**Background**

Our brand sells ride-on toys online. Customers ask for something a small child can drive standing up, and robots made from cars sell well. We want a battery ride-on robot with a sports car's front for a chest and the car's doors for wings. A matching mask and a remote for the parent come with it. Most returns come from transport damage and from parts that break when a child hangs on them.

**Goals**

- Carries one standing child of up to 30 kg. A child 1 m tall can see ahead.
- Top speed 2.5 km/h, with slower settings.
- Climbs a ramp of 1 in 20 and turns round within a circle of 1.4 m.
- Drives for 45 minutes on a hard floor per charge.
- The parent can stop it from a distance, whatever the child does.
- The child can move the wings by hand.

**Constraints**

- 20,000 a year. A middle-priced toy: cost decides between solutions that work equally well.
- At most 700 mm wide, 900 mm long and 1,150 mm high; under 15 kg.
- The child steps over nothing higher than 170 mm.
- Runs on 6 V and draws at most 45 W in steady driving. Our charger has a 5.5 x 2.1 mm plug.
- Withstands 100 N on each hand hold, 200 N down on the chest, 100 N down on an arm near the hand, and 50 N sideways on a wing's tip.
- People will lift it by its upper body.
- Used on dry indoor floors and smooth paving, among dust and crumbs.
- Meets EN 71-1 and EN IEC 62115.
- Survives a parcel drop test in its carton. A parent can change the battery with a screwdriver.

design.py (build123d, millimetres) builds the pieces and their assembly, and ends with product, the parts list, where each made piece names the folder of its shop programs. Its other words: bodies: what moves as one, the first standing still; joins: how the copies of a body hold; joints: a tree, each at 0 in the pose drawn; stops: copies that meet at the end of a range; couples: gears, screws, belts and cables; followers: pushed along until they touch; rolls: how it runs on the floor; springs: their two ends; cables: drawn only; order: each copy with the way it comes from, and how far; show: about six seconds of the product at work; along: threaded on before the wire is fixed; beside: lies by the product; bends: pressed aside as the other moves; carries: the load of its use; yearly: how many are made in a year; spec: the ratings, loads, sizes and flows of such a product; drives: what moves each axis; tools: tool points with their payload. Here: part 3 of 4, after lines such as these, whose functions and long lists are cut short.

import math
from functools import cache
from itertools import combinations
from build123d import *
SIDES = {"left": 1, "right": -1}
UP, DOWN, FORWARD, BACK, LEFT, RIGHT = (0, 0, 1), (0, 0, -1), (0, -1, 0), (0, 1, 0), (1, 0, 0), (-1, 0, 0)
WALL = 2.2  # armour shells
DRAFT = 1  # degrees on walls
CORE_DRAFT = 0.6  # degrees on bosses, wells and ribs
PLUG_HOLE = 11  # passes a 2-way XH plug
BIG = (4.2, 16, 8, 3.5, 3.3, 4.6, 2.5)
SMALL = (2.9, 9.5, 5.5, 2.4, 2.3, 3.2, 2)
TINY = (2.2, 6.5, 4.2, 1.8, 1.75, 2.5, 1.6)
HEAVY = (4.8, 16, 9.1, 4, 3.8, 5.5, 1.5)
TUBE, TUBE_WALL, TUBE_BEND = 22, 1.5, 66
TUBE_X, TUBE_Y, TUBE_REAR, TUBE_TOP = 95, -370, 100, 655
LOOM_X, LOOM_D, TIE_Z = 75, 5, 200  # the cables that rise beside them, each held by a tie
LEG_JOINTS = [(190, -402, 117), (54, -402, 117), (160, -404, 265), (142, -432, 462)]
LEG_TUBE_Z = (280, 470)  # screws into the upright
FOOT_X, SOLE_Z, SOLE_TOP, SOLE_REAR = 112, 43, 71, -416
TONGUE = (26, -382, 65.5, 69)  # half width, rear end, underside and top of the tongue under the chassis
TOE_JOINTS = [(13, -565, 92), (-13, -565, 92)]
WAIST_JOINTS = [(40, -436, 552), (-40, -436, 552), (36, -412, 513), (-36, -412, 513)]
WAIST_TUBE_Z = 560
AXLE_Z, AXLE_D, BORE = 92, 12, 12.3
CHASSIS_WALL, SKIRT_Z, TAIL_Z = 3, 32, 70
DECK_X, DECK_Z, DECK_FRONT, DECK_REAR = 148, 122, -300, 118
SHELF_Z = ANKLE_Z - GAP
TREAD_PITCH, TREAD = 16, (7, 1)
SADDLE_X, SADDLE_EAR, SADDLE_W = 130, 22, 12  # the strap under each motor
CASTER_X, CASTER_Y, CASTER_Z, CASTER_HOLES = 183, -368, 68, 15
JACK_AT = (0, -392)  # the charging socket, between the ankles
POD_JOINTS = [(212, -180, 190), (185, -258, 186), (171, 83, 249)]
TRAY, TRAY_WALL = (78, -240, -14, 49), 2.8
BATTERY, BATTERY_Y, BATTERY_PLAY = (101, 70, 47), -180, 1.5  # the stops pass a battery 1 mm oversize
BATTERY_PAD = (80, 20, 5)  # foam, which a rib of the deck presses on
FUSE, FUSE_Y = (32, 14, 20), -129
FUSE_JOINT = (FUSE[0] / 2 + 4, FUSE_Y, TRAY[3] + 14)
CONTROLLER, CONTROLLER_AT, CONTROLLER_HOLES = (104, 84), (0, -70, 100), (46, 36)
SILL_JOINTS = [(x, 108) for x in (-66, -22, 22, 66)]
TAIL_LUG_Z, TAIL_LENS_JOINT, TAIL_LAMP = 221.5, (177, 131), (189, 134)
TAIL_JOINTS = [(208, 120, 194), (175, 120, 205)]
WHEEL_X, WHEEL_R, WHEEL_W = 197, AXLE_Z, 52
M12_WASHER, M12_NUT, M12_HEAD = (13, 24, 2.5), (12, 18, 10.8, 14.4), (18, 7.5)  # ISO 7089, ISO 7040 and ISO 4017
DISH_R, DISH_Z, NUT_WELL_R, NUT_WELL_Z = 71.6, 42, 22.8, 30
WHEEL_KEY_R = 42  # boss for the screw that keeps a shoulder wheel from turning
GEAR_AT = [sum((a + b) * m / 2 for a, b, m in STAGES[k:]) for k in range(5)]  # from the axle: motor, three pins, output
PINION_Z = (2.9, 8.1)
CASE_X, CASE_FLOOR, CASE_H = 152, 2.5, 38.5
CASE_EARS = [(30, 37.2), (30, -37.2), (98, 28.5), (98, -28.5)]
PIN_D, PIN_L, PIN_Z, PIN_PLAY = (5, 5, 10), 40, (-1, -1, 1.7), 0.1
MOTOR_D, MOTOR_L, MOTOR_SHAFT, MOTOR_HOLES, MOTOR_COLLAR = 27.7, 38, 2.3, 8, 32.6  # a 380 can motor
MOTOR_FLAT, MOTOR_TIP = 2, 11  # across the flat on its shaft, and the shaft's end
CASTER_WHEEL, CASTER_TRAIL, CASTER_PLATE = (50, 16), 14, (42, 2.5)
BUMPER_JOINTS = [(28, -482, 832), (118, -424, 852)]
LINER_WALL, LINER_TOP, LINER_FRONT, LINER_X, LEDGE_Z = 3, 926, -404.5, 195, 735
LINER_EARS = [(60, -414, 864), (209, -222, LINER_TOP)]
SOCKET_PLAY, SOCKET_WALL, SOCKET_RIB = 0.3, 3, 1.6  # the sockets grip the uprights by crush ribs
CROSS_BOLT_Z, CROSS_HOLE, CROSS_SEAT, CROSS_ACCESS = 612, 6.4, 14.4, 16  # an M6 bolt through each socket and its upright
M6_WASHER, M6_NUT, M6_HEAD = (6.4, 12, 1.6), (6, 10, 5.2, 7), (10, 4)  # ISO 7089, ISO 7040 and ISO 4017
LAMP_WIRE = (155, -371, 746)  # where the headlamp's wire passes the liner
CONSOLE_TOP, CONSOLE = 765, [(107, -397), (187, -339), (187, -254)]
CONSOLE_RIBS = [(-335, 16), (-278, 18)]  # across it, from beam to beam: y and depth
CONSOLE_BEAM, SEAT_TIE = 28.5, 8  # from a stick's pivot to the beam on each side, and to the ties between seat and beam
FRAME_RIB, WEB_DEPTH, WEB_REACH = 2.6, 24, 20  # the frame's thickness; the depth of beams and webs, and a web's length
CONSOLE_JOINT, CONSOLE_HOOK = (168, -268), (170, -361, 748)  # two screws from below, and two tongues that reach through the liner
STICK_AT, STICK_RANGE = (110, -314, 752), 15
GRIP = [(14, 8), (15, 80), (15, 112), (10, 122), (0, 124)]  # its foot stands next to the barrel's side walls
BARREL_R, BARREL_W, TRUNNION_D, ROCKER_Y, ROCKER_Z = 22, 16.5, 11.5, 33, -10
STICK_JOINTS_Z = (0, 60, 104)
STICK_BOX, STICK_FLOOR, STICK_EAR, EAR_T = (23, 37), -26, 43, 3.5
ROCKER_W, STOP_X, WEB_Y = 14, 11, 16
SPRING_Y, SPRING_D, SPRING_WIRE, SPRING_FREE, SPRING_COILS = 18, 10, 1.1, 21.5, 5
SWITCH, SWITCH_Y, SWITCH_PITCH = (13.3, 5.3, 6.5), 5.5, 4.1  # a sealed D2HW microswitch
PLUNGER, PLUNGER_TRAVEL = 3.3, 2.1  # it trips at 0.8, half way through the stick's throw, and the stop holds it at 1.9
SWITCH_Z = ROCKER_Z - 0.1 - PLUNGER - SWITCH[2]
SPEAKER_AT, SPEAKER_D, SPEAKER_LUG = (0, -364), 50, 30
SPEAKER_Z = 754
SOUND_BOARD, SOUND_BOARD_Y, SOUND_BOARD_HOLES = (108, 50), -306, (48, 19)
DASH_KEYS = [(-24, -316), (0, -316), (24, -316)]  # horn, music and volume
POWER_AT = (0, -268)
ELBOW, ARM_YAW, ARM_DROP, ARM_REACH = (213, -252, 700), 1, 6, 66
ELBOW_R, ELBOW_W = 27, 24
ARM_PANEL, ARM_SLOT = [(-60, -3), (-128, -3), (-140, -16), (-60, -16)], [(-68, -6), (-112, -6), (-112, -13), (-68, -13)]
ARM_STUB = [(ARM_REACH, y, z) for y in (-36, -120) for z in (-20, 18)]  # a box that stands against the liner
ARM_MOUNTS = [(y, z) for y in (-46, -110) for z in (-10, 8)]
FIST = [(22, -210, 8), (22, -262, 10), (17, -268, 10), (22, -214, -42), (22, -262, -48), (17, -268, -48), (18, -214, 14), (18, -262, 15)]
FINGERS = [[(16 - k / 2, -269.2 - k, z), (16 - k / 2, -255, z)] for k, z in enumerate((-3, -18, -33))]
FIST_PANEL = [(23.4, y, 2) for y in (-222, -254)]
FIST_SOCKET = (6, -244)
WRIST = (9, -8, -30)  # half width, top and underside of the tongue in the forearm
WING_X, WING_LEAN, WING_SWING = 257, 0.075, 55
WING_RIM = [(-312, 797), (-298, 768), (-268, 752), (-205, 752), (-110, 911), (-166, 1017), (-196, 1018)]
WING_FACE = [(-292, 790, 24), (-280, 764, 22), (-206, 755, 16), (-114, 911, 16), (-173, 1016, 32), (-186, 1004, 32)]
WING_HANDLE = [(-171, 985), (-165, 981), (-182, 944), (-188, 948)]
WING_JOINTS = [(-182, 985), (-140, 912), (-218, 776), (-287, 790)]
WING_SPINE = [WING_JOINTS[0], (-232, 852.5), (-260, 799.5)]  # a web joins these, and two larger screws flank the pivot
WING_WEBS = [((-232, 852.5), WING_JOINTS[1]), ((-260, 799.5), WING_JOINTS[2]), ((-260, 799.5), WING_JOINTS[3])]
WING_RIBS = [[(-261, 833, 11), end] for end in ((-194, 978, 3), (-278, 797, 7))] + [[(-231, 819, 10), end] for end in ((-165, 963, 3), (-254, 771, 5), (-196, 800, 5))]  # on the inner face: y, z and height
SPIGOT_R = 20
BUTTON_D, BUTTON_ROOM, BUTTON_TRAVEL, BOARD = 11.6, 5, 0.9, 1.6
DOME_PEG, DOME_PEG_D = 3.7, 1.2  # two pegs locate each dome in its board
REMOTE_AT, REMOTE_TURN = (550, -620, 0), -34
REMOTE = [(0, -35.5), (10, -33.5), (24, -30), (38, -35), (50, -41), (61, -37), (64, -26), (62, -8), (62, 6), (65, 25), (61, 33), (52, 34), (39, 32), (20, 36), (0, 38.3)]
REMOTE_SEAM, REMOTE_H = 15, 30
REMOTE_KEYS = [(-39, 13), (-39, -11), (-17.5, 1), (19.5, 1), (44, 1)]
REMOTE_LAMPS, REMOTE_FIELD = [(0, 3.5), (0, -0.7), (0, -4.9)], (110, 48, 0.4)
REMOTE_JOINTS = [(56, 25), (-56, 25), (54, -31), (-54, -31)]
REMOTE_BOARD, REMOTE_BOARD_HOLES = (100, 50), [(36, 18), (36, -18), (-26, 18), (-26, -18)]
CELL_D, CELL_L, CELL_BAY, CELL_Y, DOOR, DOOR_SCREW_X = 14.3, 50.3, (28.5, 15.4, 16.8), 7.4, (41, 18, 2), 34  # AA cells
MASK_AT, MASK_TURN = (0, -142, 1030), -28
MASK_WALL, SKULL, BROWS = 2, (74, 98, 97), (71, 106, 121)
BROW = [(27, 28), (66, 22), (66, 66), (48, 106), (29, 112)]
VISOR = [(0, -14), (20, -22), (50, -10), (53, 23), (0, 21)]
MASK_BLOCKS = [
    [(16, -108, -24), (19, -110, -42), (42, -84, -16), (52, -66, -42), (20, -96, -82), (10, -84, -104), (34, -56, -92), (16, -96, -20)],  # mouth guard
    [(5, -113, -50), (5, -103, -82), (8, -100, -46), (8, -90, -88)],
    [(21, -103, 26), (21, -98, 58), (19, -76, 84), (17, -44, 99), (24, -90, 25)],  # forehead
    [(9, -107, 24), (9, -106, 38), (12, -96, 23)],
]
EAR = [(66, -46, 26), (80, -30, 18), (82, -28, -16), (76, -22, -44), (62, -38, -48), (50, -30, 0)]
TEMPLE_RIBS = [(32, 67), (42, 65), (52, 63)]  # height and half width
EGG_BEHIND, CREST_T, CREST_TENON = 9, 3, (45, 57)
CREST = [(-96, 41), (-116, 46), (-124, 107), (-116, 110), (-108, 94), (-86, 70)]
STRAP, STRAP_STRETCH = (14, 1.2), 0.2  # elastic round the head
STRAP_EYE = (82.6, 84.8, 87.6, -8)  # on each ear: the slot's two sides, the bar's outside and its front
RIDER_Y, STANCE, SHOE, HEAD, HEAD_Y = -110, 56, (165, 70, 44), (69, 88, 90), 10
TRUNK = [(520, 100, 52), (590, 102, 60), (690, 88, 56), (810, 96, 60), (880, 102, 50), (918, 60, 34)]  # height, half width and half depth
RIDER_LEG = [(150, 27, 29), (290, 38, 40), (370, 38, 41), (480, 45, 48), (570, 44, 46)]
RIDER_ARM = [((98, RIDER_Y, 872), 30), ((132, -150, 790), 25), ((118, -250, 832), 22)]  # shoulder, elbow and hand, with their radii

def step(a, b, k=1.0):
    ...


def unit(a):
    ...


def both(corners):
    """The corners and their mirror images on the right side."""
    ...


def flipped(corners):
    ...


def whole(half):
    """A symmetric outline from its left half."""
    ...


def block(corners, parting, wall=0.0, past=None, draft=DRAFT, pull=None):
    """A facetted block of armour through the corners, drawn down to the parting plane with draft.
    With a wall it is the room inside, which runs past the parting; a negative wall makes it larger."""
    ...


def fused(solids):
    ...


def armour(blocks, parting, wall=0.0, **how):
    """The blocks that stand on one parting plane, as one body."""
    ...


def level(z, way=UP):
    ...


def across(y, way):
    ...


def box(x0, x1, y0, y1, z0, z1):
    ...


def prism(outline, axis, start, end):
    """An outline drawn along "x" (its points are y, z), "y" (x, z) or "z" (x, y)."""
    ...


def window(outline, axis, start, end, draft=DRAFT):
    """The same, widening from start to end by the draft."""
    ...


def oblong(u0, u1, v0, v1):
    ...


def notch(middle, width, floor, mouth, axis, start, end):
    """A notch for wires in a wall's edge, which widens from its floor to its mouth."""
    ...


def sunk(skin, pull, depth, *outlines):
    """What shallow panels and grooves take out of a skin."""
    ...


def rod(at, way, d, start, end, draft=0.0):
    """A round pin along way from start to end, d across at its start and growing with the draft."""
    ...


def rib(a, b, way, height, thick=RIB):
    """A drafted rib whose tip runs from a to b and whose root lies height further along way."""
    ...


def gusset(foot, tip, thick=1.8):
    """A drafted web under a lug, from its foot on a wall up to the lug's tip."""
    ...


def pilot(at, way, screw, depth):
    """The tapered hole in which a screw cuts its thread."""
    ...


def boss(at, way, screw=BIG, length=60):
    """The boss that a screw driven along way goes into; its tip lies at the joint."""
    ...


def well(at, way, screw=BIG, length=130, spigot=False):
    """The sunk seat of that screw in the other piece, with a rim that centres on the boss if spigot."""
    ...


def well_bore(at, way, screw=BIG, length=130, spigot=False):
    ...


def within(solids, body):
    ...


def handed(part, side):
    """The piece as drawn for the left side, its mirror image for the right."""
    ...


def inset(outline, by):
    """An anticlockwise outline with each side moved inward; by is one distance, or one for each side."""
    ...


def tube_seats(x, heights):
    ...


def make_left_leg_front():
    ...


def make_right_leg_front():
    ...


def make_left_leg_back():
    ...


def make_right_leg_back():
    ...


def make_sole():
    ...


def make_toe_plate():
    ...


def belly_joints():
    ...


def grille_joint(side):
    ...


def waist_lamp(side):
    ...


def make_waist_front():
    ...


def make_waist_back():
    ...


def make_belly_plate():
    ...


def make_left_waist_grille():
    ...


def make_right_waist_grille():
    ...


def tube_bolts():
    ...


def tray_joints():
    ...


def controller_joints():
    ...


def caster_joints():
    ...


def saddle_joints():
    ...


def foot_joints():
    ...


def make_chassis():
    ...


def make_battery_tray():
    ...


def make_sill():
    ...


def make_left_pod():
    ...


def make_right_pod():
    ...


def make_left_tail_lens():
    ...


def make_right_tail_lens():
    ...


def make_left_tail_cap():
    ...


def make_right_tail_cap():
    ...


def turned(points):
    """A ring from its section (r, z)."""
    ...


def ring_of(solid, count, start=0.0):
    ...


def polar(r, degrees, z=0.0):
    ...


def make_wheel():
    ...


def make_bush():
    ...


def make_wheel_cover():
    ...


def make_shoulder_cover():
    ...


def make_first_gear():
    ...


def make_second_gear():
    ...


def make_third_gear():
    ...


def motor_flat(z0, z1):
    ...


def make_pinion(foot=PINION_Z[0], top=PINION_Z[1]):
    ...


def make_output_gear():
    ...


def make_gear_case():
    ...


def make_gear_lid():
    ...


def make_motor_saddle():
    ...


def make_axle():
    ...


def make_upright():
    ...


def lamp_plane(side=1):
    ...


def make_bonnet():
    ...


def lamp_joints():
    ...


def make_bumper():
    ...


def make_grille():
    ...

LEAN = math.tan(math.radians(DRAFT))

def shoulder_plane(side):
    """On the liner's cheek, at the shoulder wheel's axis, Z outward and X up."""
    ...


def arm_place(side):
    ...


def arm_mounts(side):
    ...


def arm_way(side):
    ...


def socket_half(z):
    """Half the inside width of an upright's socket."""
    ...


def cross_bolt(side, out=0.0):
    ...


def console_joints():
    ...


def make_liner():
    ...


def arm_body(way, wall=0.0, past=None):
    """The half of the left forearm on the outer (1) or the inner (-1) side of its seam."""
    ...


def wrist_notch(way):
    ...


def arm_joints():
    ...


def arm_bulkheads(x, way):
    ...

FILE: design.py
@cache
def arm_outer():
    skin = arm_body(1)
    with BuildPart() as shell:
        add(skin)
        add([rod((ELBOW_W, 0, 0), LEFT, 40, -0.5, 2) - rod((ELBOW_W, 0, 0), LEFT, 33, -1, 3), rod((ELBOW_W, 0, 0), LEFT, 22, -0.5, 2)])
        add(prism(ARM_PANEL, "x", 36, 38.6) - prism(ARM_SLOT, "x", 35, 40))
        add(sunk(skin, LEFT, 1.2, prism(oblong(-188, -174, -32, -10), "x", 30, 40)), mode=Mode.SUBTRACT)
        add([arm_body(1, WALL), wrist_notch(1)], mode=Mode.SUBTRACT)
        add(within([boss(at, LEFT) for at in arm_joints()] + arm_bulkheads(8, LEFT), arm_body(1, WALL / 2)))
    return shell.part


@cache
def arm_inner():
    with BuildPart() as shell:
        add(arm_body(-1))
        add([rod((-ELBOW_W, 0, 0), RIGHT, 40, -0.5, 2) - rod((-ELBOW_W, 0, 0), RIGHT, 33, -1, 3)])
        add([arm_body(-1, WALL), wrist_notch(-1)], mode=Mode.SUBTRACT)
        add(within([well(at, LEFT, length=75, spigot=True) for at in arm_joints()] + arm_bulkheads(-1, RIGHT), arm_body(-1, WALL / 2, past=9)))
        add([well_bore(at, LEFT, length=75, spigot=True) for at in arm_joints()], mode=Mode.SUBTRACT)
        # bosses for the screws from the liner, each webbed to the box's end
        for y, z in ARM_MOUNTS:
            at, end = (BIG[1] + 1 - ARM_REACH, y, z), min((c[1] for c in ARM_STUB), key=lambda v: abs(v - y))
            add(within([rod(at, RIGHT, 7.5, 0, BIG[1], CORE_DRAFT), rib(step(at, RIGHT, 2), (at[0] - 2, end, z), RIGHT, BIG[1] - 2)], arm_body(-1, WALL / 2)))
        add([pilot((-ARM_REACH, y, z), LEFT, BIG, BIG[1] - 1) for y, z in ARM_MOUNTS], mode=Mode.SUBTRACT)
    return shell.part


def make_left_forearm():
    return arm_outer()


def make_right_forearm():
    return handed(arm_outer(), -1)


def make_left_forearm_back():
    return arm_inner()


def make_right_forearm_back():
    return handed(arm_inner(), -1)


def make_fist():
    floor, (half, top, under), (size, y) = level(FIST[4][2]), WRIST, FIST_SOCKET
    socket, blocks = [(i * size, y + j * size, 7) for i in (1, -1) for j in (1, -1)], [both(c) for c in (FIST, FIST_PANEL, *FINGERS)]
    with BuildPart() as fist:
        add(armour(blocks, floor))
        add([block([(i * 17, y + j, 16.5) for i in (1, -1) for j in (-14, -9)], level(13))])
        add(block(socket, level(20, DOWN)), mode=Mode.SUBTRACT)
        add(armour(blocks, floor, WALL) - block(socket, level(20, DOWN), -WALL), mode=Mode.SUBTRACT)
        add(notch(0, 2 * half + 1, under, FIST[4][2] - 1, "y", -214, -209), mode=Mode.SUBTRACT)
        # a tongue with two flanges, which catch the forearm's end wall between them
        add([rib((s * (half - 1.2), -211.5, top), (s * (half - 1.2), -201.2, top), DOWN, top - under, 1.8) for s in (1, -1)])
        add([rib((-half - 5, y, top + 0.5), (half + 5, y, top + 0.5), DOWN, top + 0.5 - under, 1.9) for y in (-201, -206.4)])
    return fist.part


def wing_seam(way=1):
    return Plane(origin=(WING_X, 0, WING_RIM[2][1]), z_dir=(way, 0, -way * WING_LEAN))


def wing_point(y, z, out=0.0):
    return (WING_X + WING_LEAN * (z - WING_RIM[2][1]) + out, y, z)


def wing_body(wall=0.0):
    corners = [wing_point(y, z, 4) for y, z in WING_RIM] + [wing_point(*c) for c in WING_FACE]
    return block(corners, wing_seam(), wall, pull=LEFT)


def wing_joints(points=WING_JOINTS):
    return [wing_point(y, z, 3) for y, z in points]


@cache
def wing():
    with BuildPart() as shell:
        add(wing_body())
        add(sunk(wing_body(), LEFT, 1.1, prism(WING_HANDLE, "x", 280, 320)), mode=Mode.SUBTRACT)
        add(wing_body(WALL), mode=Mode.SUBTRACT)
        ends = [[wing_point(y, z, 4) for y, z in pair] for pair in (*zip(WING_SPINE, WING_SPINE[1:]), *WING_WEBS)]
        webs = [rib(step(a, unit(step(b, a, -1)), 2.2), step(b, unit(step(a, b, -1)), 2.2), LEFT, 34) for a, b in ends]
        add(within([boss(at, LEFT, SMALL) for at in wing_joints()] + [boss(at, LEFT) for at in wing_joints(WING_SPINE[1:])] + webs, wing_body(WALL / 2)))
    return shell.part


FRICTION, SPIGOT_FLOOR = 2, 3


@cache
def wing_back():
    axis, foot = shoulder_plane(1), NUT_WELL_Z + FRICTION
    plate = block([wing_point(y, z, -WALL) for y, z in WING_RIM], wing_seam(-1), pull=RIGHT)
    behind = block([wing_point(y, z, -60) for y in (-400, -50) for z in (700, 1050)], wing_seam(-1), past=-1, pull=RIGHT)
    before = block([wing_point(y, z, 20) for y in (-400, -50) for z in (700, 1050)], wing_seam(), past=1, pull=LEFT)
    head, floor = M12_HEAD[0] + 0.3, foot + SPIGOT_FLOOR
    collar = [polar(head / math.sqrt(3), 60 * k)[:2] for k in range(6)]
    with BuildPart() as back:
        add(plate)
        add(within([axis * rod((0, 0, 0), UP, 2 * SPIGOT_R, foot, 80, 2)] + [rib(*(wing_point(y, z, -WALL - high) for y, z, high in ends), LEFT, 13, 2.4) for ends in WING_RIBS], behind))
        add(axis * rod((0, 0, 0), UP, 2 * SPIGOT_R - 5.6, floor, 80, 2), mode=Mode.SUBTRACT)
        # a collar holds the bolt's head, and six webs tie it to the spigot
        stays = ring_of(window(oblong(head / 2 + 1, SPIGOT_R - 1.5, -0.8, 0.8), "z", floor + 6, floor - 1, 2), 6, 30)
        add(axis * (window(inset(collar, -1.8), "z", floor + 7, floor - 1, 2).fuse(*stays) - window(collar, "z", floor, floor + 8, 2)))
        add(axis * rod((0, 0, 0), UP, AXLE_D + 0.3, foot - 1, floor + 1, 2), mode=Mode.SUBTRACT)
        for screw, joints in ((SMALL, wing_joints()), (BIG, wing_joints(WING_SPINE[1:]))):
            add(within([rod(at, RIGHT, screw[2] + 4.4, 0, 8, 2) for at in joints], before))
            add([well_bore(at, LEFT, screw, 6) for at in joints], mode=Mode.SUBTRACT)
    return back.part


def make_left_wing():
    return wing()


def make_right_wing():
    return handed(wing(), -1)


def make_left_wing_back():
    return wing_back()


def make_right_wing_back():
    return handed(wing_back(), -1)


# ---------------------------------------------------------------- console, joysticks, remote and mask

CONSOLE_UNDER = CONSOLE_TOP - WALL


def stick_at(side):
    return (side * STICK_AT[0], *STICK_AT[1:])


def stick_ears(side):
    return [step(stick_at(side), BACK, j * STICK_EAR) for j in (1, -1)]


def speaker_joints():
    return both([(SPEAKER_LUG, SPEAKER_AT[1], SPEAKER_Z)])


def sound_board_joints():
    return both([(SOUND_BOARD_HOLES[0], SOUND_BOARD_Y + j * SOUND_BOARD_HOLES[1], CONSOLE_UNDER - BUTTON_ROOM) for j in (1, -1)])


def console_web(a, b, depth=WEB_DEPTH):
    """A rib under the console's top, from a to b."""
    return rib((*a, CONSOLE_TOP - depth), (*b, CONSOLE_TOP - depth), UP, depth - 1)


def make_console():
    floor, corners = level(LEDGE_Z + LINER_WALL), both([(x, y, CONSOLE_TOP - 5) for x, y in CONSOLE] + [(x - 4, y + (4 if y < -300 else -4), CONSOLE_TOP) for x, y in CONSOLE])
    with BuildPart() as console:
        add(block(corners, floor))
        add(block(corners, floor, WALL), mode=Mode.SUBTRACT)
        add([boss(at, UP, length=CONSOLE_TOP - 1 - at[2]) for at in console_joints()])
        x, y, z = CONSOLE_HOOK
        add([block([(s * x + i, v, z) for i in (-1.6, 1.6) for v in (y, y + 11)], floor) for s in SIDES.values()])
        # a web backs each tongue, and three tie each screw's boss to the skirts and to a beam
        (u, v), clear = CONSOLE_JOINT, BIG[0] / 2 + 0.5
        webs = [[(x, y), (x, y + 11 + WEB_REACH)], [(u, v + clear), (u, v + WEB_REACH)], [(u + clear, v), (u + WEB_REACH, v)], [(u - clear, v), (STICK_AT[0] + CONSOLE_BEAM, v)]]
        add(within([console_web(*ends) for ends in webs + [flipped(ends) for ends in webs]], block(corners, floor, WALL / 2)))
        for s in SIDES.values():
            x, y, z = stick_at(s)
            add(box(x - BARREL_W - 0.5, x + BARREL_W + 0.5, y - 20, y + 20, z, CONSOLE_TOP + 1), mode=Mode.SUBTRACT)
            # a frame of ribs from skirt to skirt, with the upper seats of the trunnions
            half = STICK_BOX[0] - 1.5
            frame = [rib((x + i * half, y - 90, z), (x + i * half, y + 70, z), UP, 12, FRAME_RIB) - rod((x, y, z), LEFT, TRUNNION_D + 0.4, -30, 30) for i in (1, -1)]
            frame += [rib((x - half, v, z + 0.5), (x + half, v, z + 0.5), UP, 11.5, FRAME_RIB) for _, v, _ in stick_ears(s)]
            # a deep beam beside the stick box bridges each seat, which two ties join to it
            frame += [console_web((x + i * CONSOLE_BEAM, y - 90), (x + i * CONSOLE_BEAM, y + 70)) for i in (1, -1)]
            frame += [rib((x + i * half, y + j * SEAT_TIE, z + 0.5), (x + i * CONSOLE_BEAM, y + j * SEAT_TIE, z + 0.5), UP, 11.5) for i in (1, -1) for j in (1, -1)]
            add(within(frame + [boss(at, UP) for at in stick_ears(s)], block(corners, floor, WALL / 2)))
            add([pilot(at, UP, BIG, CONSOLE_UNDER - z) for at in stick_ears(s)], mode=Mode.SUBTRACT)
        add(rod((*SPEAKER_AT, SPEAKER_Z), UP, SPEAKER_D, 0, 10, CORE_DRAFT) - rod((*SPEAKER_AT, CONSOLE_TOP), DOWN, SPEAKER_D - 3.4, 0, 12, CORE_DRAFT))
        add([console_web(*both([(STICK_AT[0] - CONSOLE_BEAM, y)]), depth) for y, depth in CONSOLE_RIBS])
        for screw, joints in ((SMALL, speaker_joints()), (TINY, sound_board_joints())):
            add([boss(at, UP, screw, CONSOLE_TOP - 1 - at[2]) for at in joints])
            add([pilot(at, UP, screw, CONSOLE_UNDER + 0.9 - at[2]) for at in joints], mode=Mode.SUBTRACT)
        with BuildSketch(Plane.XY.offset(CONSOLE_UNDER - 0.5)):
            with Locations(*((x, SPEAKER_AT[1]) for x in (-12, -6, 0, 6, 12))):
                SlotOverall(32, 2.6, rotation=90)
            with Locations(*DASH_KEYS):
                Circle(BUTTON_D / 2 + 0.25)
            with Locations(POWER_AT):
                Rectangle(19.2, 12.9)
        extrude(amount=4, mode=Mode.SUBTRACT)
        add([notch(LAMP_WIRE[1], PLUG_HOLE, LAMP_WIRE[2] + 4, LEDGE_Z, "x", s * (LAMP_WIRE[0] - 30), s * (LAMP_WIRE[0] + 10)) for s in SIDES.values()], mode=Mode.SUBTRACT)
    return console.part


def stick_body(way, wall=0.0, past=None):
    """The half of a joystick on one side of its seam: grip, barrel and rocker."""
    seam, past = Plane(origin=(0, 0, 0), z_dir=(way, 0, 0)), float(bool(wall)) if past is None else past
    profile = inset([(0, GRIP[0][1]), *GRIP], [0] + [wall] * (len(GRIP) - 1) + [0])
    grip = Face(Wire.make_polygon([(r, 0, z) for r, z in profile]))
    grip = Solid.revolve(grip.fillet_2d(8 - wall, [v for v in grip.vertices() if v.X > 1 and v.Z > 20]), 360, Axis.Z).rotate(Axis.Z, 90 + 90 * way)
    barrel = rod((0, 0, 0), (-way, 0, 0), 2 * (BARREL_R - wall - 0.3), wall - BARREL_W, past, DRAFT)
    rocker = block([(way * ROCKER_W, j * ROCKER_Y, z) for j in (1, -1) for z in (ROCKER_Z, -1)], seam, wall, past=past)
    return grip.fuse(barrel) & block([(way * 30, y, z) for y in (-40, 40) for z in (ROCKER_Z + 0.6, 140)], seam, wall, past=past), rocker


def stick_half(way):
    with BuildPart() as half:
        add(stick_body(way))
        add(rod((0, 0, 0), (-way, 0, 0), TRUNNION_D - 0.1, -STICK_BOX[0] - 1, 1 - BARREL_W, CORE_DRAFT))
        add([rod((0, j * SPRING_Y, ROCKER_Z), DOWN, 6.4, -1, 3) & box(0, way * 5, -30, 30, -20, 0) for j in (1, -1)])  # pegs for the springs
        add(stick_body(way, 2), mode=Mode.SUBTRACT)
        joints, inside = [(2, 0, z) for z in STICK_JOINTS_Z], fused(stick_body(way, 1, past=4))
        add(within([rib((way / 2, j * WEB_Y, ROCKER_Z), (way / 2, j * WEB_Y, BARREL_R), (way, 0, 0), BARREL_W, 1.2) for j in (1, -1)], inside))  # webs over the springs
        if way > 0:
            add(within([boss(at, LEFT, SMALL) for at in joints], inside))
            add(rod((STICK_BOX[0] + 2, 0, 0), RIGHT, 7, 0, 8.5, -DRAFT), mode=Mode.SUBTRACT)
        else:
            add(within([well(at, LEFT, SMALL, 30, spigot=True) for at in joints], inside))
            add([well_bore(at, LEFT, SMALL, 30, spigot=True) for at in joints], mode=Mode.SUBTRACT)
    return half.part


def make_stick_front():
    return stick_half(1)


def make_stick_back():
    return stick_half(-1)


def rocker_z(y):
    """The height of the rocker's underside at y, with the stick at its stop."""
    return ROCKER_Z / math.cos(math.radians(STICK_RANGE)) - y * math.tan(math.radians(STICK_RANGE))


def make_stick_box():
    (x, y), top, (length, width, _) = STICK_BOX, level(0, DOWN), SWITCH
    cup = [(i * x, j * y, STICK_FLOOR - WALL) for i in (1, -1) for j in (1, -1)]
    stop = lambda i, j, v: (i * STOP_X, j * v, rocker_z(v) + (STOP_X - 1) * LEAN)
    with BuildPart() as housing:
        add(block(cup, top))
        add(block(cup, top, WALL), mode=Mode.SUBTRACT)
        add(rod((0, 0, 0), LEFT, TRUNNION_D + 0.4, -30, 30), mode=Mode.SUBTRACT)
        for j in (1, -1):
            add(block([(i * 10, j * v, -EAR_T) for i in (1, -1) for v in (y - 1, STICK_EAR + 6)], top))
            add([gusset((i * 8, j * (y - 1.2), -18), (i * 8, j * (STICK_EAR + 5), -EAR_T)) for i in (1, -1)])
            add(rod((0, j * STICK_EAR, 0), DOWN, BIG[5], -1, 5), mode=Mode.SUBTRACT)
            add(rod((0, j * SPRING_Y, STICK_FLOOR), DOWN, 6.6, -4, 1, 2) - rod((0, j * SPRING_Y, STICK_FLOOR), UP, 3.4, 0, 5, 2))
            # the rocker lands flat on two sloping stops
            add(within([rib(stop(i, j, SPRING_Y + 5), stop(i, j, y), DOWN, 12, 2) for i in (1, -1)], block(cup, top, WALL / 2)))
        # a hollow pedestal with a pocket for each switch, whose pins are soldered from below
        pedestal = [(i * (length / 2 + 1.9), j * (SWITCH_Y + width / 2 + 1.9), SWITCH_Z + 2.8) for i in (1, -1) for j in (1, -1)]
        add(block(pedestal, level(STICK_FLOOR - 1)))
        add(block([(u, v, SWITCH_Z) for u, v, _ in pedestal], level(STICK_FLOOR - 1), WALL, past=3), mode=Mode.SUBTRACT)
        add(box(-length / 2 - 0.1, length / 2 + 0.1, -SWITCH_Y + width / 2 + 1.7, SWITCH_Y - width / 2 - 1.7, SWITCH_Z, SWITCH_Z + 4), mode=Mode.SUBTRACT)
        for j in (1, -1):
            add(box(-length / 2 - 0.1, length / 2 + 0.1, j * SWITCH_Y - width / 2 - 0.1, j * SWITCH_Y + width / 2 + 0.1, SWITCH_Z, SWITCH_Z + 4), mode=Mode.SUBTRACT)
            add(window(oblong(-SWITCH_PITCH - 1, SWITCH_PITCH + 1, j * SWITCH_Y - 1.4, j * SWITCH_Y + 1.4), "z", SWITCH_Z + 1, SWITCH_Z - 3), mode=Mode.SUBTRACT)
    return housing.part


def make_button():
    r, top = BUTTON_D / 2, BUTTON_ROOM + WALL + 1.6
    with BuildPart() as button:
        with BuildSketch(Plane.XZ):
            with BuildLine():
                Polyline((r - 1.2, top), (0, top), (0, top - 1.8), (r - 1.3, top - 1.8), (r - 1.1, BUTTON_TRAVEL), (r, BUTTON_TRAVEL), (r + 0.1, BUTTON_ROOM - 1.2), (r + 1.4, BUTTON_ROOM - 1.2), (r + 1.4, BUTTON_ROOM), (r, BUTTON_ROOM), (r - 0.05, top - 0.9))
                TangentArc((r - 1.2, top), (r - 0.05, top - 0.9), tangent=(1, 0))
            make_face()
        revolve(axis=Axis.Z)
    return button.part


def remote_body(way, wall=0.0):
    """The remote's upper (1) or lower (-1) half, with rounded edges."""
    depth = REMOTE_H - REMOTE_SEAM if way > 0 else REMOTE_SEAM
    steps = [(-1, wall), (depth - wall - 2, wall + 0.3), (depth - wall, wall + 2)] if wall else [(0, 0), (depth - 4, 0.3), (depth - 1.6, 1.2), (depth - 0.4, 2.6), (depth, 4)]
    rims = [Wire([Edge.make_spline([(x, y, REMOTE_SEAM + way * h) for x, y in inset(whole(REMOTE), by)], periodic=True, parameters=list(range(2 * len(REMOTE) - 1)))]) for h, by in steps]
    return Solid.make_loft(rims, ruled=True)


REMOTE_BOARD_Z = REMOTE_H - WALL - BUTTON_ROOM


def remote_joints():
    return [(x, y, REMOTE_SEAM + 2) for x, y in REMOTE_JOINTS]

def make_remote_top():
    with BuildPart() as shell:
        add(remote_body(1))
        add(remote_body(1, WALL), mode=Mode.SUBTRACT)
        add([boss(at, UP, SMALL, REMOTE_H - 1 - at[2]) for at in remote_joints()] + [boss((x, y, REMOTE_BOARD_Z), UP, TINY, BUTTON_ROOM + 1) for x, y in REMOTE_BOARD_HOLES])
        add([pilot((x, y, REMOTE_BOARD_Z), UP, TINY, BUTTON_ROOM + 0.9) for x, y in REMOTE_BOARD_HOLES], mode=Mode.SUBTRACT)
        with BuildSketch(Plane.XY.offset(REMOTE_H)):
            SlotOverall(*REMOTE_FIELD[:2])
        extrude(amount=-REMOTE_FIELD[2], mode=Mode.SUBTRACT)
        with BuildSketch(Plane.XY.offset(REMOTE_H - 3)):
            with Locations(*REMOTE_KEYS):
                Circle(BUTTON_D / 2 + 0.25)
            with Locations(*REMOTE_LAMPS):
                Circle(0.8)
        extrude(amount=4, mode=Mode.SUBTRACT)
    return shell.part


def door_joints():
    return [(i * DOOR_SCREW_X, 0, DOOR[2] + 2.6) for i in (1, -1)]


def make_remote_bottom():
    x, y, z = CELL_BAY
    bay = [(i * x, j * y, z) for i in (1, -1) for j in (1, -1)]
    recess = [(i * (DOOR[0] + 0.25), j * (DOOR[1] + 0.25), DOOR[2]) for i in (1, -1) for j in (1, -1)]
    cups = [rod(at, DOWN, 10.4, 0, 5, 2) for at in door_joints()]
    with BuildPart() as shell:
        add(remote_body(-1))
        add(remote_body(-1, WALL), mode=Mode.SUBTRACT)
        add([block(c, level(0), -1.8, past=-1) for c in (bay, recess)] + [rod(at, DOWN, 13.4, -1.8, 3, 2) for at in door_joints()])
        add([block(c, level(0), past=1) for c in (bay, recess)] + cups, mode=Mode.SUBTRACT)
        add([rod(at, DOWN, 5.4, -8.5, -1, CORE_DRAFT) for at in door_joints()] + [well(at, UP, SMALL, at[2] - 1, spigot=True) for at in remote_joints()])
        add([well_bore(at, UP, SMALL, 15, spigot=True) for at in remote_joints()] + [pilot(at, UP, SMALL, 9) for at in door_joints()], mode=Mode.SUBTRACT)
        add([box(i * (x - 1.45), i * (x - 0.35), j * CELL_Y - 1.47, j * CELL_Y + 1.47, z - 1, z + 3) for i in (1, -1) for j in (1, -1)], mode=Mode.SUBTRACT)  # for the contacts' tabs
    return shell.part


def make_cell_door():
    with BuildPart() as door:
        with BuildSketch():
            RectangleRounded(2 * DOOR[0], 2 * DOOR[1], 1.5)
        extrude(amount=DOOR[2])
        add([rod(at, DOWN, 9.8, 0, 3, 2) for at in door_joints()])
        add([well_bore(at, UP, SMALL, 3) for at in door_joints()], mode=Mode.SUBTRACT)
    return door.part


MASK_BACK = across(0, FORWARD)


@cache
def egg(radii, wall=0.0):
    """An ellipsoid whose middle lies a little behind the mask's back, so that its rim has draft."""
    a, b, c = (r - wall for r in radii)
    return Solid.make_sphere(1).rotate(Axis.Z, 90).transform_geometry(Matrix([[a, 0, 0, 0], [0, b + EGG_BEHIND, 0, EGG_BEHIND], [0, 0, c, 0], [0, 0, 0, 1]]))


def mask_body(wall):
    brows = [egg(BROWS, wall) & block([(x, -125, z) for x, z in o], across(3, FORWARD), wall) for o in (BROW, flipped(BROW))]
    faces = [block(c, MASK_BACK, wall) for c in [*map(both, MASK_BLOCKS), EAR, flipped(EAR)]]
    return (egg(SKULL, wall) & box(-99, 99, -130, 2 + wall, -140, 140)).fuse(*brows, *faces)


def crest_tenon(play=0.0):
    return box(-CREST_T / 2 - play, CREST_T / 2 + play, -106, -94, CREST_TENON[0] - play, CREST_TENON[1] + play)


def make_mask():
    with BuildPart() as mask:
        add(mask_body(0))
        add([block([(s * x, y, z + h) for h in (0, 3) for x, y in ((reach, -34), (reach + 4.5, -22), (reach - 5, -34))], MASK_BACK) for z, reach in TEMPLE_RIBS for s in (1, -1)])
        add(sunk(block(both(MASK_BLOCKS[2]), MASK_BACK), FORWARD, 1, *(prism(oblong(x - 1.5, x + 1.5, 36, 84), "y", -110, -70) for x in (-12, 12))), mode=Mode.SUBTRACT)
        inner, outer, bar, front = STRAP_EYE
        for s in SIDES.values():
            add(block([(s * x, front, z) for x in (inner - 3, bar) for z in (-10, 10)], MASK_BACK))
            add(window(oblong(s * inner, s * outer, -STRAP[0] / 2 - 0.4, STRAP[0] / 2 + 0.4), "y", 0, front - 1, CORE_DRAFT), mode=Mode.SUBTRACT)
        add(mask_body(MASK_WALL), mode=Mode.SUBTRACT)
        add(box(-100, 100, -1, 20, -140, 150), mode=Mode.SUBTRACT)
        add([window(whole(VISOR), "y", -125, -50), crest_tenon(0.05)], mode=Mode.SUBTRACT)
    return mask.part


def make_visor():
    (a, b, c), centre = SKULL, Vector(0, EGG_BEHIND, 0)
    rays = [Vector(x, -(b + EGG_BEHIND) * math.sqrt(1 - (x / a) ** 2 - (z / c) ** 2), z) for x, z in inset(whole(VISOR), -5)]
    with BuildPart() as visor:
        add(egg(SKULL, MASK_WALL + 0.1))
        add(Solid.make_loft([Wire.make_polygon([centre - ray * (depth / ray.Y) for ray in rays]) for depth in (30, 130)], ruled=True), mode=Mode.INTERSECT)
        add(egg(SKULL, MASK_WALL + 1.7), mode=Mode.SUBTRACT)
    return visor.part


def make_crest():
    with BuildPart() as crest:
        add(prism(CREST, "x", -CREST_T / 2, CREST_T / 2))
        add(block(both(MASK_BLOCKS[2]), MASK_BACK, -0.05), mode=Mode.SUBTRACT)
        add(crest_tenon())
    return crest.part


# ---------------------------------------------------------------- circuit boards and bought parts


def board(size, holes, screw, keys=()):
    with BuildPart() as bare:
        with BuildSketch():
            Rectangle(*size)
            with Locations(*holes):
                Circle(screw[5] / 2, mode=Mode.SUBTRACT)
            for x, y in keys:
                with Locations((x, y - DOME_PEG), (x, y + DOME_PEG)):
                    Circle(DOME_PEG_D / 2, mode=Mode.SUBTRACT)
        extrude(amount=BOARD)
    return bare.part


def four(at):
    return [(i * at[0], j * at[1]) for i in (1, -1) for j in (1, -1)]


def make_controller():
    return board(CONTROLLER, four(CONTROLLER_HOLES), SMALL)


def make_sound_board():
    return board(SOUND_BOARD, four(SOUND_BOARD_HOLES), TINY, [(-x, y - SOUND_BOARD_Y) for x, y in DASH_KEYS])


def make_remote_board():
    return board(REMOTE_BOARD, REMOTE_BOARD_HOLES, TINY, REMOTE_KEYS)


def make_spring():
    with BuildPart() as spring:
        add(turned(oblong(SPRING_D / 2 - SPRING_WIRE, SPRING_D / 2, 0, ROCKER_Z - STICK_FLOOR)))
    return spring.part


def pan_screw(d, length, head, high, tip):
    recess = [box(-a, a, -b, b, high * 0.45, high + 1) for a, b in ((head * 0.26, head * 0.06), (head * 0.06, head * 0.26))]
    return turned([(0, -length), (d * (0.1 if tip > 1 else 0.38), -length), (d / 2, tip - length), (d / 2, 0), (head / 2, 0), (head / 2, high * 0.58), (head * 0.33, high), (0, high)]).cut(*recess)


def tapping(screw, length=None):
    return pan_screw(screw[0], length or screw[1], screw[2], screw[3], 0.8 * screw[0])


def hexagon(flats, z0, z1):
    return prism([polar(flats / math.sqrt(3), 60 * k)[:2] for k in range(6)], "z", z0, z1)


def washer(bore, outside, thick):
    return turned(oblong(bore / 2, outside / 2, 0, thick))


def hex_bolt(d, length, flats, high):
    return hexagon(flats, 0, high) + turned([(0, -length), (d / 2 - 0.6, -length), (d / 2, 0.6 - length), (d / 2, 0), (0, 0)])


def dowel(d, length):
    r, c = d / 2, d / 10
    return turned([(0, 0), (r - c, 0), (r, c), (r, length - c), (r - c, length), (0, length)])


def lock_nut(d, flats, steel, high):
    return hexagon(flats, 0, steel) + turned([(d / 3, steel), (flats * 0.47, steel), (flats * 0.4, high), (d / 3, high)]) - rod((0, 0, 0), UP, d, -1, high + 1)


def lamp():
    return fused([rod((0, 0, 0), UP, 5.8, 0, 1), rod((0, 0, 0), UP, 5, 1, 6.1), Solid.make_sphere(2.49).translate((0, 0, 6.1)), box(-1.5, 1.5, -0.25, 0.25, -4, 0)])


def motor_can():
    can = fused([rod((0, 0, 0), DOWN, MOTOR_D, 0, MOTOR_L), rod((0, 0, 0), UP, 10, -MOTOR_L - 3, 2.4), *(box(-1.4, 1.4, s * 11 - 0.25, s * 11 + 0.25, -MOTOR_L - 4, -MOTOR_L) for s in (1, -1))])
    return can.cut(rod((0, 0, 0), UP, MOTOR_SHAFT + 0.06, -MOTOR_L - 2, 3), rod((0, 0, 0), DOWN, 20, 6, 32), *(rod((0, s * MOTOR_HOLES, 0), DOWN, 2.5, 0, 5) for s in (1, -1)))


def motor_rotor():
    return rod((0, 0, 0), UP, MOTOR_SHAFT, -MOTOR_L - 1, MOTOR_TIP) + rod((0, 0, 0), DOWN, 19.4, 6.1, 31.9) - motor_flat(PINION_Z[0] - 0.4, MOTOR_TIP + 1)


def battery():
    length, width, high = BATTERY
    return box(-length / 2, length / 2, -width / 2, width / 2, 0, high).fuse(*(box(length / 2, length / 2 + 6, j * 22 - 2.4, j * 22 + 2.4, high - 8, high - 7.2) for j in (1, -1)))


def fuse():
    length, width, high = FUSE
    lug = box(length / 2, length / 2 + 8, -4, 4, 14 - TRAY_WALL, 15 - TRAY_WALL) - rod((length / 2 + 4, 0, 0), UP, SMALL[5], 10, 14)
    return box(-length / 2, length / 2, -width / 2, width / 2, 0, high).fuse(lug, *(box(i * 7 - 0.4, i * 7 + 0.4, -2.4, 2.4, high, high + 7) for i in (1, -1)))


def caster_plate():
    size, thick = CASTER_PLATE
    plate = box(-size / 2, size / 2, -size / 2, size / 2, CASTER_Z - thick, CASTER_Z).fuse(rod((0, 0, 0), UP, 30, 60.1, CASTER_Z - thick), rod((0, 0, 0), UP, 8, 55, 61), rod((0, 0, 0), UP, 12, 53.5, 55.9))
    return plate.cut(*(rod((x, y, CASTER_Z), DOWN, BIG[5], -1, 3) for x, y in four((CASTER_HOLES, CASTER_HOLES))))


def caster_fork():
    r, half = CASTER_WHEEL[0] / 2, CASTER_WHEEL[1] / 2 + 0.3
    legs = [prism([(-10, 57), (10, 57), (CASTER_TRAIL + 7, r + 3), (CASTER_TRAIL + 4, r - 6), (CASTER_TRAIL - 6, r - 6)], "x", s * half, s * (half + 1.8)) for s in (1, -1)]
    return (rod((0, 0, 0), UP, 30, 56, 60) - rod((0, 0, 0), UP, 8.1, 55, 61)).fuse(*legs, rod((0, CASTER_TRAIL, r), LEFT, 6, -half - 2.6, half + 2.6))


def caster_wheel():
    r, half = CASTER_WHEEL[0] / 2, CASTER_WHEEL[1] / 2
    return turned([(3.08, -half), (r - 3, -half), (r, 3 - half), (r, half - 3), (r - 3, half), (3.08, half)])


def battery_pad():
    length, width, thick = BATTERY_PAD
    return box(-length / 2, length / 2, -width / 2, width / 2, 0, thick)


def cable_tie():
    with BuildSketch() as bundle:
        RectangleRounded(TUBE, TUBE, 2 * TUBE_WALL)
        with Locations((-(TUBE + LOOM_D) / 2 - 0.2, 0)):
            Circle(LOOM_D / 2)
        make_hull()
    return extrude(offset(bundle.sketch, 1.1) - bundle.sketch, 1.8, both=True) + box(-3, 3, TUBE / 2 + 0.5, TUBE / 2 + 5, -3, 3)


def speaker():
    frame = turned([(0, -3), (8, -5), (22, -0.5), (SPEAKER_D / 2, 0), (SPEAKER_D / 2, -2), (14, -10), (14, -17), (0, -17)])
    tags = [box(s * 3, s * 5, 13, 21, -10.5, -10) for s in (1, -1)]
    return frame.fuse(*tags, *(box(s * 23, s * (SPEAKER_LUG + 4), -4, 4, -1, 0) - rod((s * SPEAKER_LUG, 0, 0), DOWN, SMALL[5], -1, 2) for s in (1, -1)))


def switch_body():
    length, width, high = SWITCH
    return box(-length / 2, length / 2, -width / 2, width / 2, 0, high).fuse(*(box(x - 0.45, x + 0.45, -0.2, 0.2, -3.5, 0) for x in (-SWITCH_PITCH, 0, SWITCH_PITCH))) - box(-1.5, 1.5, -0.65, 0.65, high - 4.5, high)


def switch_plunger():
    return box(-1.45, 1.45, -0.6, 0.6, SWITCH[2] - 2, SWITCH[2] + PLUNGER)


def rocker_switch():
    return fused([box(-9.5, 9.5, -6.35, 6.35, -11, 0), box(-10.5, 10.5, -7.5, 7.5, 0, 2), box(-3.9, 3.9, -2.4, 2.4, -17.1, -11), prism([(-8.3, 2), (8.3, 2), (8.3, 5.1), (-8.3, 3)], "y", -5, 5)])


def jack():
    return turned([(0, -13), (3.25, -13), (3.25, -8), (4, -8), (4, 0), (5, 0), (5, 2), (2.85, 2), (2.85, -7), (1, -7), (1, 0.5), (0, 0.5)])


def strap():
    """It passes round the back of the head, and is sewn into a loop round the bar of each eye."""
    (_, outer, bar, front), (width, thick) = STRAP_EYE, STRAP
    bars, size = both([((outer + bar) / 2, (front - 1) / 2)]), (bar - outer + 0.1, -front - 0.9)
    with BuildSketch() as taut:
        with Locations((0, HEAD_Y)):
            Ellipse(*(r - STRAP_STRETCH for r in HEAD[:2]))
        with Locations(*bars):
            Rectangle(*size)
        make_hull()
    with BuildPart() as band:
        with BuildSketch():
            add(offset(taut.sketch, thick, mode=Mode.PRIVATE) - taut.sketch)
            with Locations((0, -1.5)):
                Rectangle(3 * bar, 3 * bar, align=(Align.CENTER, Align.MAX), mode=Mode.SUBTRACT)
            with Locations(*bars):
                RectangleRounded(size[0] + 2 * thick, size[1] + 2 * thick, thick)
                Rectangle(*size, mode=Mode.SUBTRACT)
        extrude(amount=width / 2, both=True)
    return band.part


def rider():
    a, b, c = HEAD
    head = Solid.make_sphere(1).transform_geometry(Matrix([[a, 0, 0, 0], [0, b, 0, HEAD_Y], [0, 0, c, 0], [0, 0, 0, 1]]))
    with BuildPart() as dummy:
        for x, sections in ((0, TRUNK), (STANCE - 6, RIDER_LEG), (6 - STANCE, RIDER_LEG)):
            for z, half_width, half_depth in sections:
                with BuildSketch(Plane(origin=(x, RIDER_Y, z))):
                    Ellipse(half_width, half_depth)
            loft()
        with BuildSketch(level(DECK_Z + TREAD[1])):
            with Locations(*both([(STANCE - 3, RIDER_Y - 38)])):
                SlotOverall(*SHOE[:2], rotation=90)
        extrude(amount=SHOE[2], taper=4)
        add([Solid.make_sphere(r).translate(p) for at, r in RIDER_ARM for p in both([at])])
        for (start, _), (end, r) in zip(RIDER_ARM, RIDER_ARM[1:]):
            add([rod(p, step(q, p, -1), 2 * r - 4, 0, math.dist(p, q)) for p, q in zip(both([start]), both([end]))])
        add([rod((0, RIDER_Y, 900), UP, 56, 0, 90), head.moved(MASK_PLACE)])
    return dummy.part


def key_dome():
    top = BUTTON_ROOM + WALL - 0.1
    dome = turned([(3, 0), (4.4, 0), (4.4, 0.8), (3.7, 0.8), (2.6, 3.2), (2.6, top), (0, top), (0, 0.5), (1.6, 0.5), (1.6, 2.8), (2.2, 2.8), (3, 0.7)])
    return dome.fuse(*(rod((0, j * DOME_PEG, 0), DOWN, DOME_PEG_D - 0.04, -0.2, BOARD) for j in (1, -1)))


def cell():
    return turned([(0, 0), (CELL_D / 2, 0), (CELL_D / 2, CELL_L - 1.2), (2.55, CELL_L - 1.2), (2.55, CELL_L), (0, CELL_L)])


def contact(reach, d):
    """A plate on the bay's end wall with its solder tab, and its pip or coil."""
    return fused([box(0, 1.1, -4.5, 4.5, -5, 6), box(0, 1.1, -1.5, 1.5, 6, 11.2), rod((0, 0, 0), LEFT, d, 1, reach)])


# ---------------------------------------------------------------- where things stand


def facing(at, way, back=0.0):
    """A place at so far behind at, its Z along way."""
    return Plane(origin=step(at, unit(tuple(way)), -back), z_dir=way).location


def screws(points, way, floor, place=Location()):
    """Places of screws that are driven along way, their heads floor before the joints."""
    return [place * facing(at, step((0, 0, 0), tuple(way), -1), -floor) for at in points]


def sided(points, side):
    return points if side > 0 else flipped(points)


def gearbox(side):
    return Plane(origin=(side * CASE_X, 0, AXLE_Z), x_dir=FORWARD, z_dir=(side, 0, 0)).location


def drive_wheel(side):
    return gearbox(side) * Pos(Z=WHEEL_X - CASE_X)


def shoulder(side):
    return shoulder_plane(side).location


def caster(side):
    return Pos(side * CASTER_X, CASTER_Y, 0)


BOTH = tuple(SIDES.values())
REMOTE_PLACE = Pos(*REMOTE_AT) * Rot(Z=REMOTE_TURN)
MASK_PLACE = Pos(*MASK_AT) * Rot(Z=MASK_TURN)
TRAY_FLOOR = TRAY[3] + TRAY_WALL
CELL_Z = CELL_BAY[2] - CELL_D / 2 - 0.2
CONTACT_X = CELL_BAY[0] - 0.35
KEY_PLACES = [Pos(x, y, CONSOLE_UNDER - BUTTON_ROOM) for x, y in DASH_KEYS] + [REMOTE_PLACE * Pos(x, y, REMOTE_BOARD_Z) for x, y in REMOTE_KEYS]
SWITCH_PLACES = [Pos(*stick_at(s)) * Pos(0, j * SWITCH_Y, SWITCH_Z) for s in BOTH for j in (1, -1)]
WING_BOLT_Z = NUT_WELL_Z + FRICTION + SPIGOT_FLOOR
NUT_SEATS = [drive_wheel(s) * Pos(Z=NUT_WELL_Z + 0.2) for s in BOTH] + [shoulder(s) * Pos(Z=-LINER_WALL) * Rot(X=180) for s in BOTH]
CROSS_HEADS = [facing(cross_bolt(s, CROSS_SEAT), (s, 0, 0)) for s in BOTH]
CROSS_NUTS = [facing(cross_bolt(s, -socket_half(CROSS_BOLT_Z - M6_WASHER[1] / 2) - SOCKET_WALL), (-s, 0, 0)) for s in BOTH]

# Screws by size and by what they fasten
SCREWS = {"Screw": {}, "Small screw": {}, "Short screw": {}, "Stick screw": {}}
for name, s in SIDES.items():
    SCREWS["Screw"] |= {
        f"{name} leg": screws(sided(LEG_JOINTS, s), FORWARD, BIG[6]),
        f"{name} leg to upright": screws(tube_seats(s * TUBE_X, LEG_TUBE_Z), FORWARD, BIG[6]),
        f"{name} toe": screws(TOE_JOINTS, UP, BIG[6], Pos(X=s * FOOT_X)),
        f"{name} tail": screws(sided(TAIL_JOINTS, s), UP, BIG[6]),
        f"{name} arm": screws(sided(arm_joints(), s), (s, 0, 0), BIG[6], arm_place(s)),
        f"{name} arm to liner": screws(arm_mounts(s), arm_way(s), LINER_WALL),
        f"{name} shoulder": screws([(WHEEL_KEY_R, 0, 0)], UP, LINER_WALL, shoulder(s)),
        f"{name} wing spine": screws(sided(wing_joints(WING_SPINE[1:]), s), (s, 0, 0), BIG[6]),
    }
    SCREWS["Small screw"] |= {
        f"{name} gearbox": screws([(x, y, CASE_H) for x, y in CASE_EARS], DOWN, 2.5, gearbox(s)),
        f"{name} tail lens": screws(sided([(*TAIL_LENS_JOINT, TAIL_LUG_Z)], s), UP, 0),
        f"{name} stick": screws([(2, 0, z) for z in STICK_JOINTS_Z], LEFT, SMALL[6], Pos(*stick_at(s))),
        f"{name} headlamp": screws(sided(lamp_joints(), s), lamp_plane(s).z_dir, SMALL[6]),
        f"{name} wing": screws(sided(wing_joints(), s), (s, 0, 0), SMALL[6]),
    }
    SCREWS["Stick screw"][f"{name} stick box"] = screws(stick_ears(s), UP, EAR_T)
SCREWS["Screw"] |= {
    "casters": screws(caster_joints(), UP, CASTER_PLATE[1]),
    "saddles": screws(saddle_joints(), UP, BIG[6]),
    "tray": screws(tray_joints(), UP, BIG[6]),
    "pods": screws(both(POD_JOINTS), UP, BIG[6]),
    "sill": screws([(x, y, DECK_Z) for x, y in SILL_JOINTS], UP, CHASSIS_WALL),
    "feet": screws(foot_joints(), UP, TONGUE[3] - TONGUE[2]),
    "waist to uprights": screws(both(tube_seats(TUBE_X, [WAIST_TUBE_Z])), FORWARD, BIG[6]),
    "waist": screws(WAIST_JOINTS, FORWARD, BIG[6]),
    "console": screws(console_joints(), UP, LINER_WALL),
    "bumper": screws(both(BUMPER_JOINTS), UP, BIG[6]),
    "bonnet front": screws(both(LINER_EARS[:1]), UP, LINER_WALL),
    "bonnet rear": screws(both(LINER_EARS[1:]), UP, LINER_WALL),
}
SCREWS["Small screw"] |= {
    "controller": screws(controller_joints(), UP, BOARD),
    "fuse": screws([FUSE_JOINT], DOWN, 1),
    "belly": screws(belly_joints() + [grille_joint(s) for s in BOTH], FORWARD, SMALL[6]),
    "speaker": screws(speaker_joints(), UP, 1),
    "remote": screws(remote_joints(), UP, SMALL[6], REMOTE_PLACE),
    "cell door": screws(door_joints(), UP, SMALL[6], REMOTE_PLACE),
}
SCREWS["Short screw"] |= {
    "sound board": screws(sound_board_joints(), UP, BOARD),
    "remote board": screws([(x, y, REMOTE_BOARD_Z) for x, y in REMOTE_BOARD_HOLES], UP, BOARD, REMOTE_PLACE),
}


def screw_places(size):
    return [place for places in SCREWS[size].values() for place in places]


if __name__ == "__main__":
    wheel, wheel_cover, shoulder_cover, upright, sole, toe_plate, fist = make_wheel(), make_wheel_cover(), make_shoulder_cover(), make_upright(), make_sole(), make_toe_plate(), make_fist()
    gear_case, gear_lid, pinion, first_gear, second_gear, third_gear, output_gear = make_gear_case(), make_gear_lid(), make_pinion(), make_first_gear(), make_second_gear(), make_third_gear(), make_output_gear()
    stick_front, stick_back, stick_box, spring, button, bush = make_stick_front(), make_stick_back(), make_stick_box(), make_spring(), make_button(), make_bush()
    screw, small_screw, short_screw, stick_screw, frame_screw, led = tapping(BIG), tapping(SMALL), tapping(TINY), tapping(BIG, 13), tapping(HEAVY), lamp()
    here = Location()
    assembly = Compound(children=[
        here * make_chassis(),  # Chassis-1
        *[Pos(X=s * TUBE_X) * upright for s in BOTH],  # Upright
        *[place * frame_screw for place in screws(tube_bolts(), UP, TUBE_WALL)],  # Frame screw
        Pos(Z=AXLE_Z) * make_axle(),  # Axle-1
        *[caster(s) * caster_plate() for s in BOTH],  # Caster plate
        *[caster(s) * caster_fork() for s in BOTH],  # Caster fork
        *[caster(s) * facing((0, CASTER_TRAIL, CASTER_WHEEL[0] / 2), LEFT) * caster_wheel() for s in BOTH],  # Caster wheel
        Pos(*CONTROLLER_AT) * Rot(Y=180) * make_controller(),  # Controller-1
        here * make_battery_tray(),  # Battery tray-1
        Pos(0, BATTERY_Y, TRAY_FLOOR) * battery(),  # Battery-1
        Pos(0, BATTERY_Y, TRAY_FLOOR + BATTERY[2]) * battery_pad(),  # Battery pad-1
        Pos(0, FUSE_Y, TRAY_FLOOR) * fuse(),  # Fuse-1
        Pos(*JACK_AT, SHELF_Z) * jack(),  # Charging socket-1
        Pos(*JACK_AT, SHELF_Z - CHASSIS_WALL - 4) * (hexagon(13, 0, 4) - rod((0, 0, 0), UP, 8, -1, 5)),  # Socket nut-1
        *[gearbox(s) * gear_case for s in BOTH],  # Gear case
        *[gearbox(s) * gear_lid for s in BOTH],  # Gear lid
        *[gearbox(s) * Pos(X=GEAR_AT[0]) * motor_can() for s in BOTH],  # Motor
        *[gearbox(s) * Pos(X=GEAR_AT[0]) * motor_rotor() for s in BOTH],  # Motor rotor
        *[gearbox(s) * Pos(GEAR_AT[0], j * MOTOR_HOLES, CASE_FLOOR) * pan_screw(2.5, 6, 5, 2.1, 0.3) for s in BOTH for j in (1, -1)],  # Motor screw
        *[gearbox(s) * Pos(X=GEAR_AT[0]) * pinion for s in BOTH],  # Pinion
        *[gearbox(s) * Pos(x, 0, z) * dowel(PIN_D[0], PIN_L) for s in BOTH for x, z in zip(GEAR_AT[1:3], PIN_Z)],  # Gear pin
        *[gearbox(s) * Pos(GEAR_AT[3], 0, PIN_Z[2]) * dowel(PIN_D[2], PIN_L) for s in BOTH],  # Third pin
        *[gearbox(s) * Pos(X=GEAR_AT[1]) * first_gear for s in BOTH],  # First gear
        *[gearbox(s) * Pos(X=GEAR_AT[2]) * second_gear for s in BOTH],  # Second gear
        *[gearbox(s) * Pos(X=GEAR_AT[3]) * third_gear for s in BOTH],  # Third gear
        *[gearbox(s) * output_gear for s in BOTH],  # Output gear
        *[Pos(s * SADDLE_X, -GEAR_AT[0], AXLE_Z) * make_motor_saddle() for s in BOTH],  # Motor saddle
        *[place(s) * wheel for place in (drive_wheel, shoulder) for s in BOTH],  # Wheel
        *[place(s) * bush for place in (drive_wheel, shoulder) for s in BOTH],  # Bush
        *[drive_wheel(s) * wheel_cover for s in BOTH],  # Wheel cover
        *[shoulder(s) * shoulder_cover for s in BOTH],  # Shoulder cover
        *[place * washer(*M12_WASHER) for place in NUT_SEATS],  # Washer
        *[place * Pos(Z=M12_WASHER[2]) * lock_nut(*M12_NUT) for place in NUT_SEATS],  # Lock nut
        here * make_left_pod(),  # Left pod-1
        here * make_right_pod(),  # Right pod-1
        here * make_left_tail_cap(),  # Left tail cap-1
        here * make_right_tail_cap(),  # Right tail cap-1
        here * make_left_tail_lens(),  # Left tail lens-1
        here * make_right_tail_lens(),  # Right tail lens-1
        *[facing((s * TAIL_LAMP[0], TAIL_LAMP[1], TAIL_LUG_Z + 2), DOWN, 1) * led for s in BOTH],  # Tail lamp
        here * make_sill(),  # Sill-1
        *[Pos(s * TUBE_X, TUBE_Y, TIE_Z) * Rot(Y=90 - 90 * s) * cable_tie() for s in BOTH],  # Cable tie
        here * make_left_leg_front(),  # Left leg front-1
        here * make_left_leg_back(),  # Left leg back-1
        here * make_right_leg_front(),  # Right leg front-1
        here * make_right_leg_back(),  # Right leg back-1
        *[Pos(X=s * FOOT_X) * sole for s in BOTH],  # Sole
        *[Pos(X=s * FOOT_X) * toe_plate for s in BOTH],  # Toe plate
        here * make_waist_front(),  # Waist front-1
        here * make_waist_back(),  # Waist back-1
        here * make_belly_plate(),  # Belly plate-1
        here * make_left_waist_grille(),  # Left waist grille-1
        here * make_right_waist_grille(),  # Right waist grille-1
        facing(waist_lamp(1), FORWARD) * led,  # Left waist lamp-1
        facing(waist_lamp(-1), FORWARD) * led,  # Right waist lamp-1
        *[place * washer(*M6_WASHER) for place in CROSS_HEADS + CROSS_NUTS],  # Liner washer
        *[place * Pos(Z=M6_WASHER[2]) * hex_bolt(6, 45, *M6_HEAD) for place in CROSS_HEADS],  # Liner bolt
        *[place * Pos(Z=M6_WASHER[2]) * lock_nut(*M6_NUT) for place in CROSS_NUTS],  # Liner nut
        here * make_liner(),  # Liner-1
        arm_place(1) * make_left_forearm(),  # Left forearm-1
        arm_place(1) * make_left_forearm_back(),  # Left forearm back-1
        arm_place(-1) * make_right_forearm(),  # Right forearm-1
        arm_place(-1) * make_right_forearm_back(),  # Right forearm back-1
        *[arm_place(s) * fist for s in BOTH],  # Fist
        here * make_console(),  # Console-1
        *[Pos(*stick_at(s)) * stick_front for s in BOTH],  # Stick front
        *[Pos(*stick_at(s)) * stick_back for s in BOTH],  # Stick back
        *[Pos(*stick_at(s)) * stick_box for s in BOTH],  # Stick box
        *[Pos(*stick_at(s)) * Pos(0, j * SPRING_Y, STICK_FLOOR) * spring for s in BOTH for j in (1, -1)],  # Spring
        *[place * switch_body() for place in SWITCH_PLACES],  # Microswitch
        *[place * switch_plunger() for place in SWITCH_PLACES],  # Microswitch plunger
        Pos(*SPEAKER_AT, SPEAKER_Z) * speaker(),  # Speaker-1
        Pos(0, SOUND_BOARD_Y, CONSOLE_UNDER - BUTTON_ROOM) * Rot(Y=180) * make_sound_board(),  # Sound board-1
        Pos(*POWER_AT, CONSOLE_TOP) * rocker_switch(),  # Main switch-1
        *[place * button for place in KEY_PLACES],  # Button
        *[place * key_dome() for place in KEY_PLACES],  # Key dome
        here * make_bonnet(),  # Bonnet-1
        here * make_bumper(),  # Bumper-1
        here * make_grille(),  # Grille-1
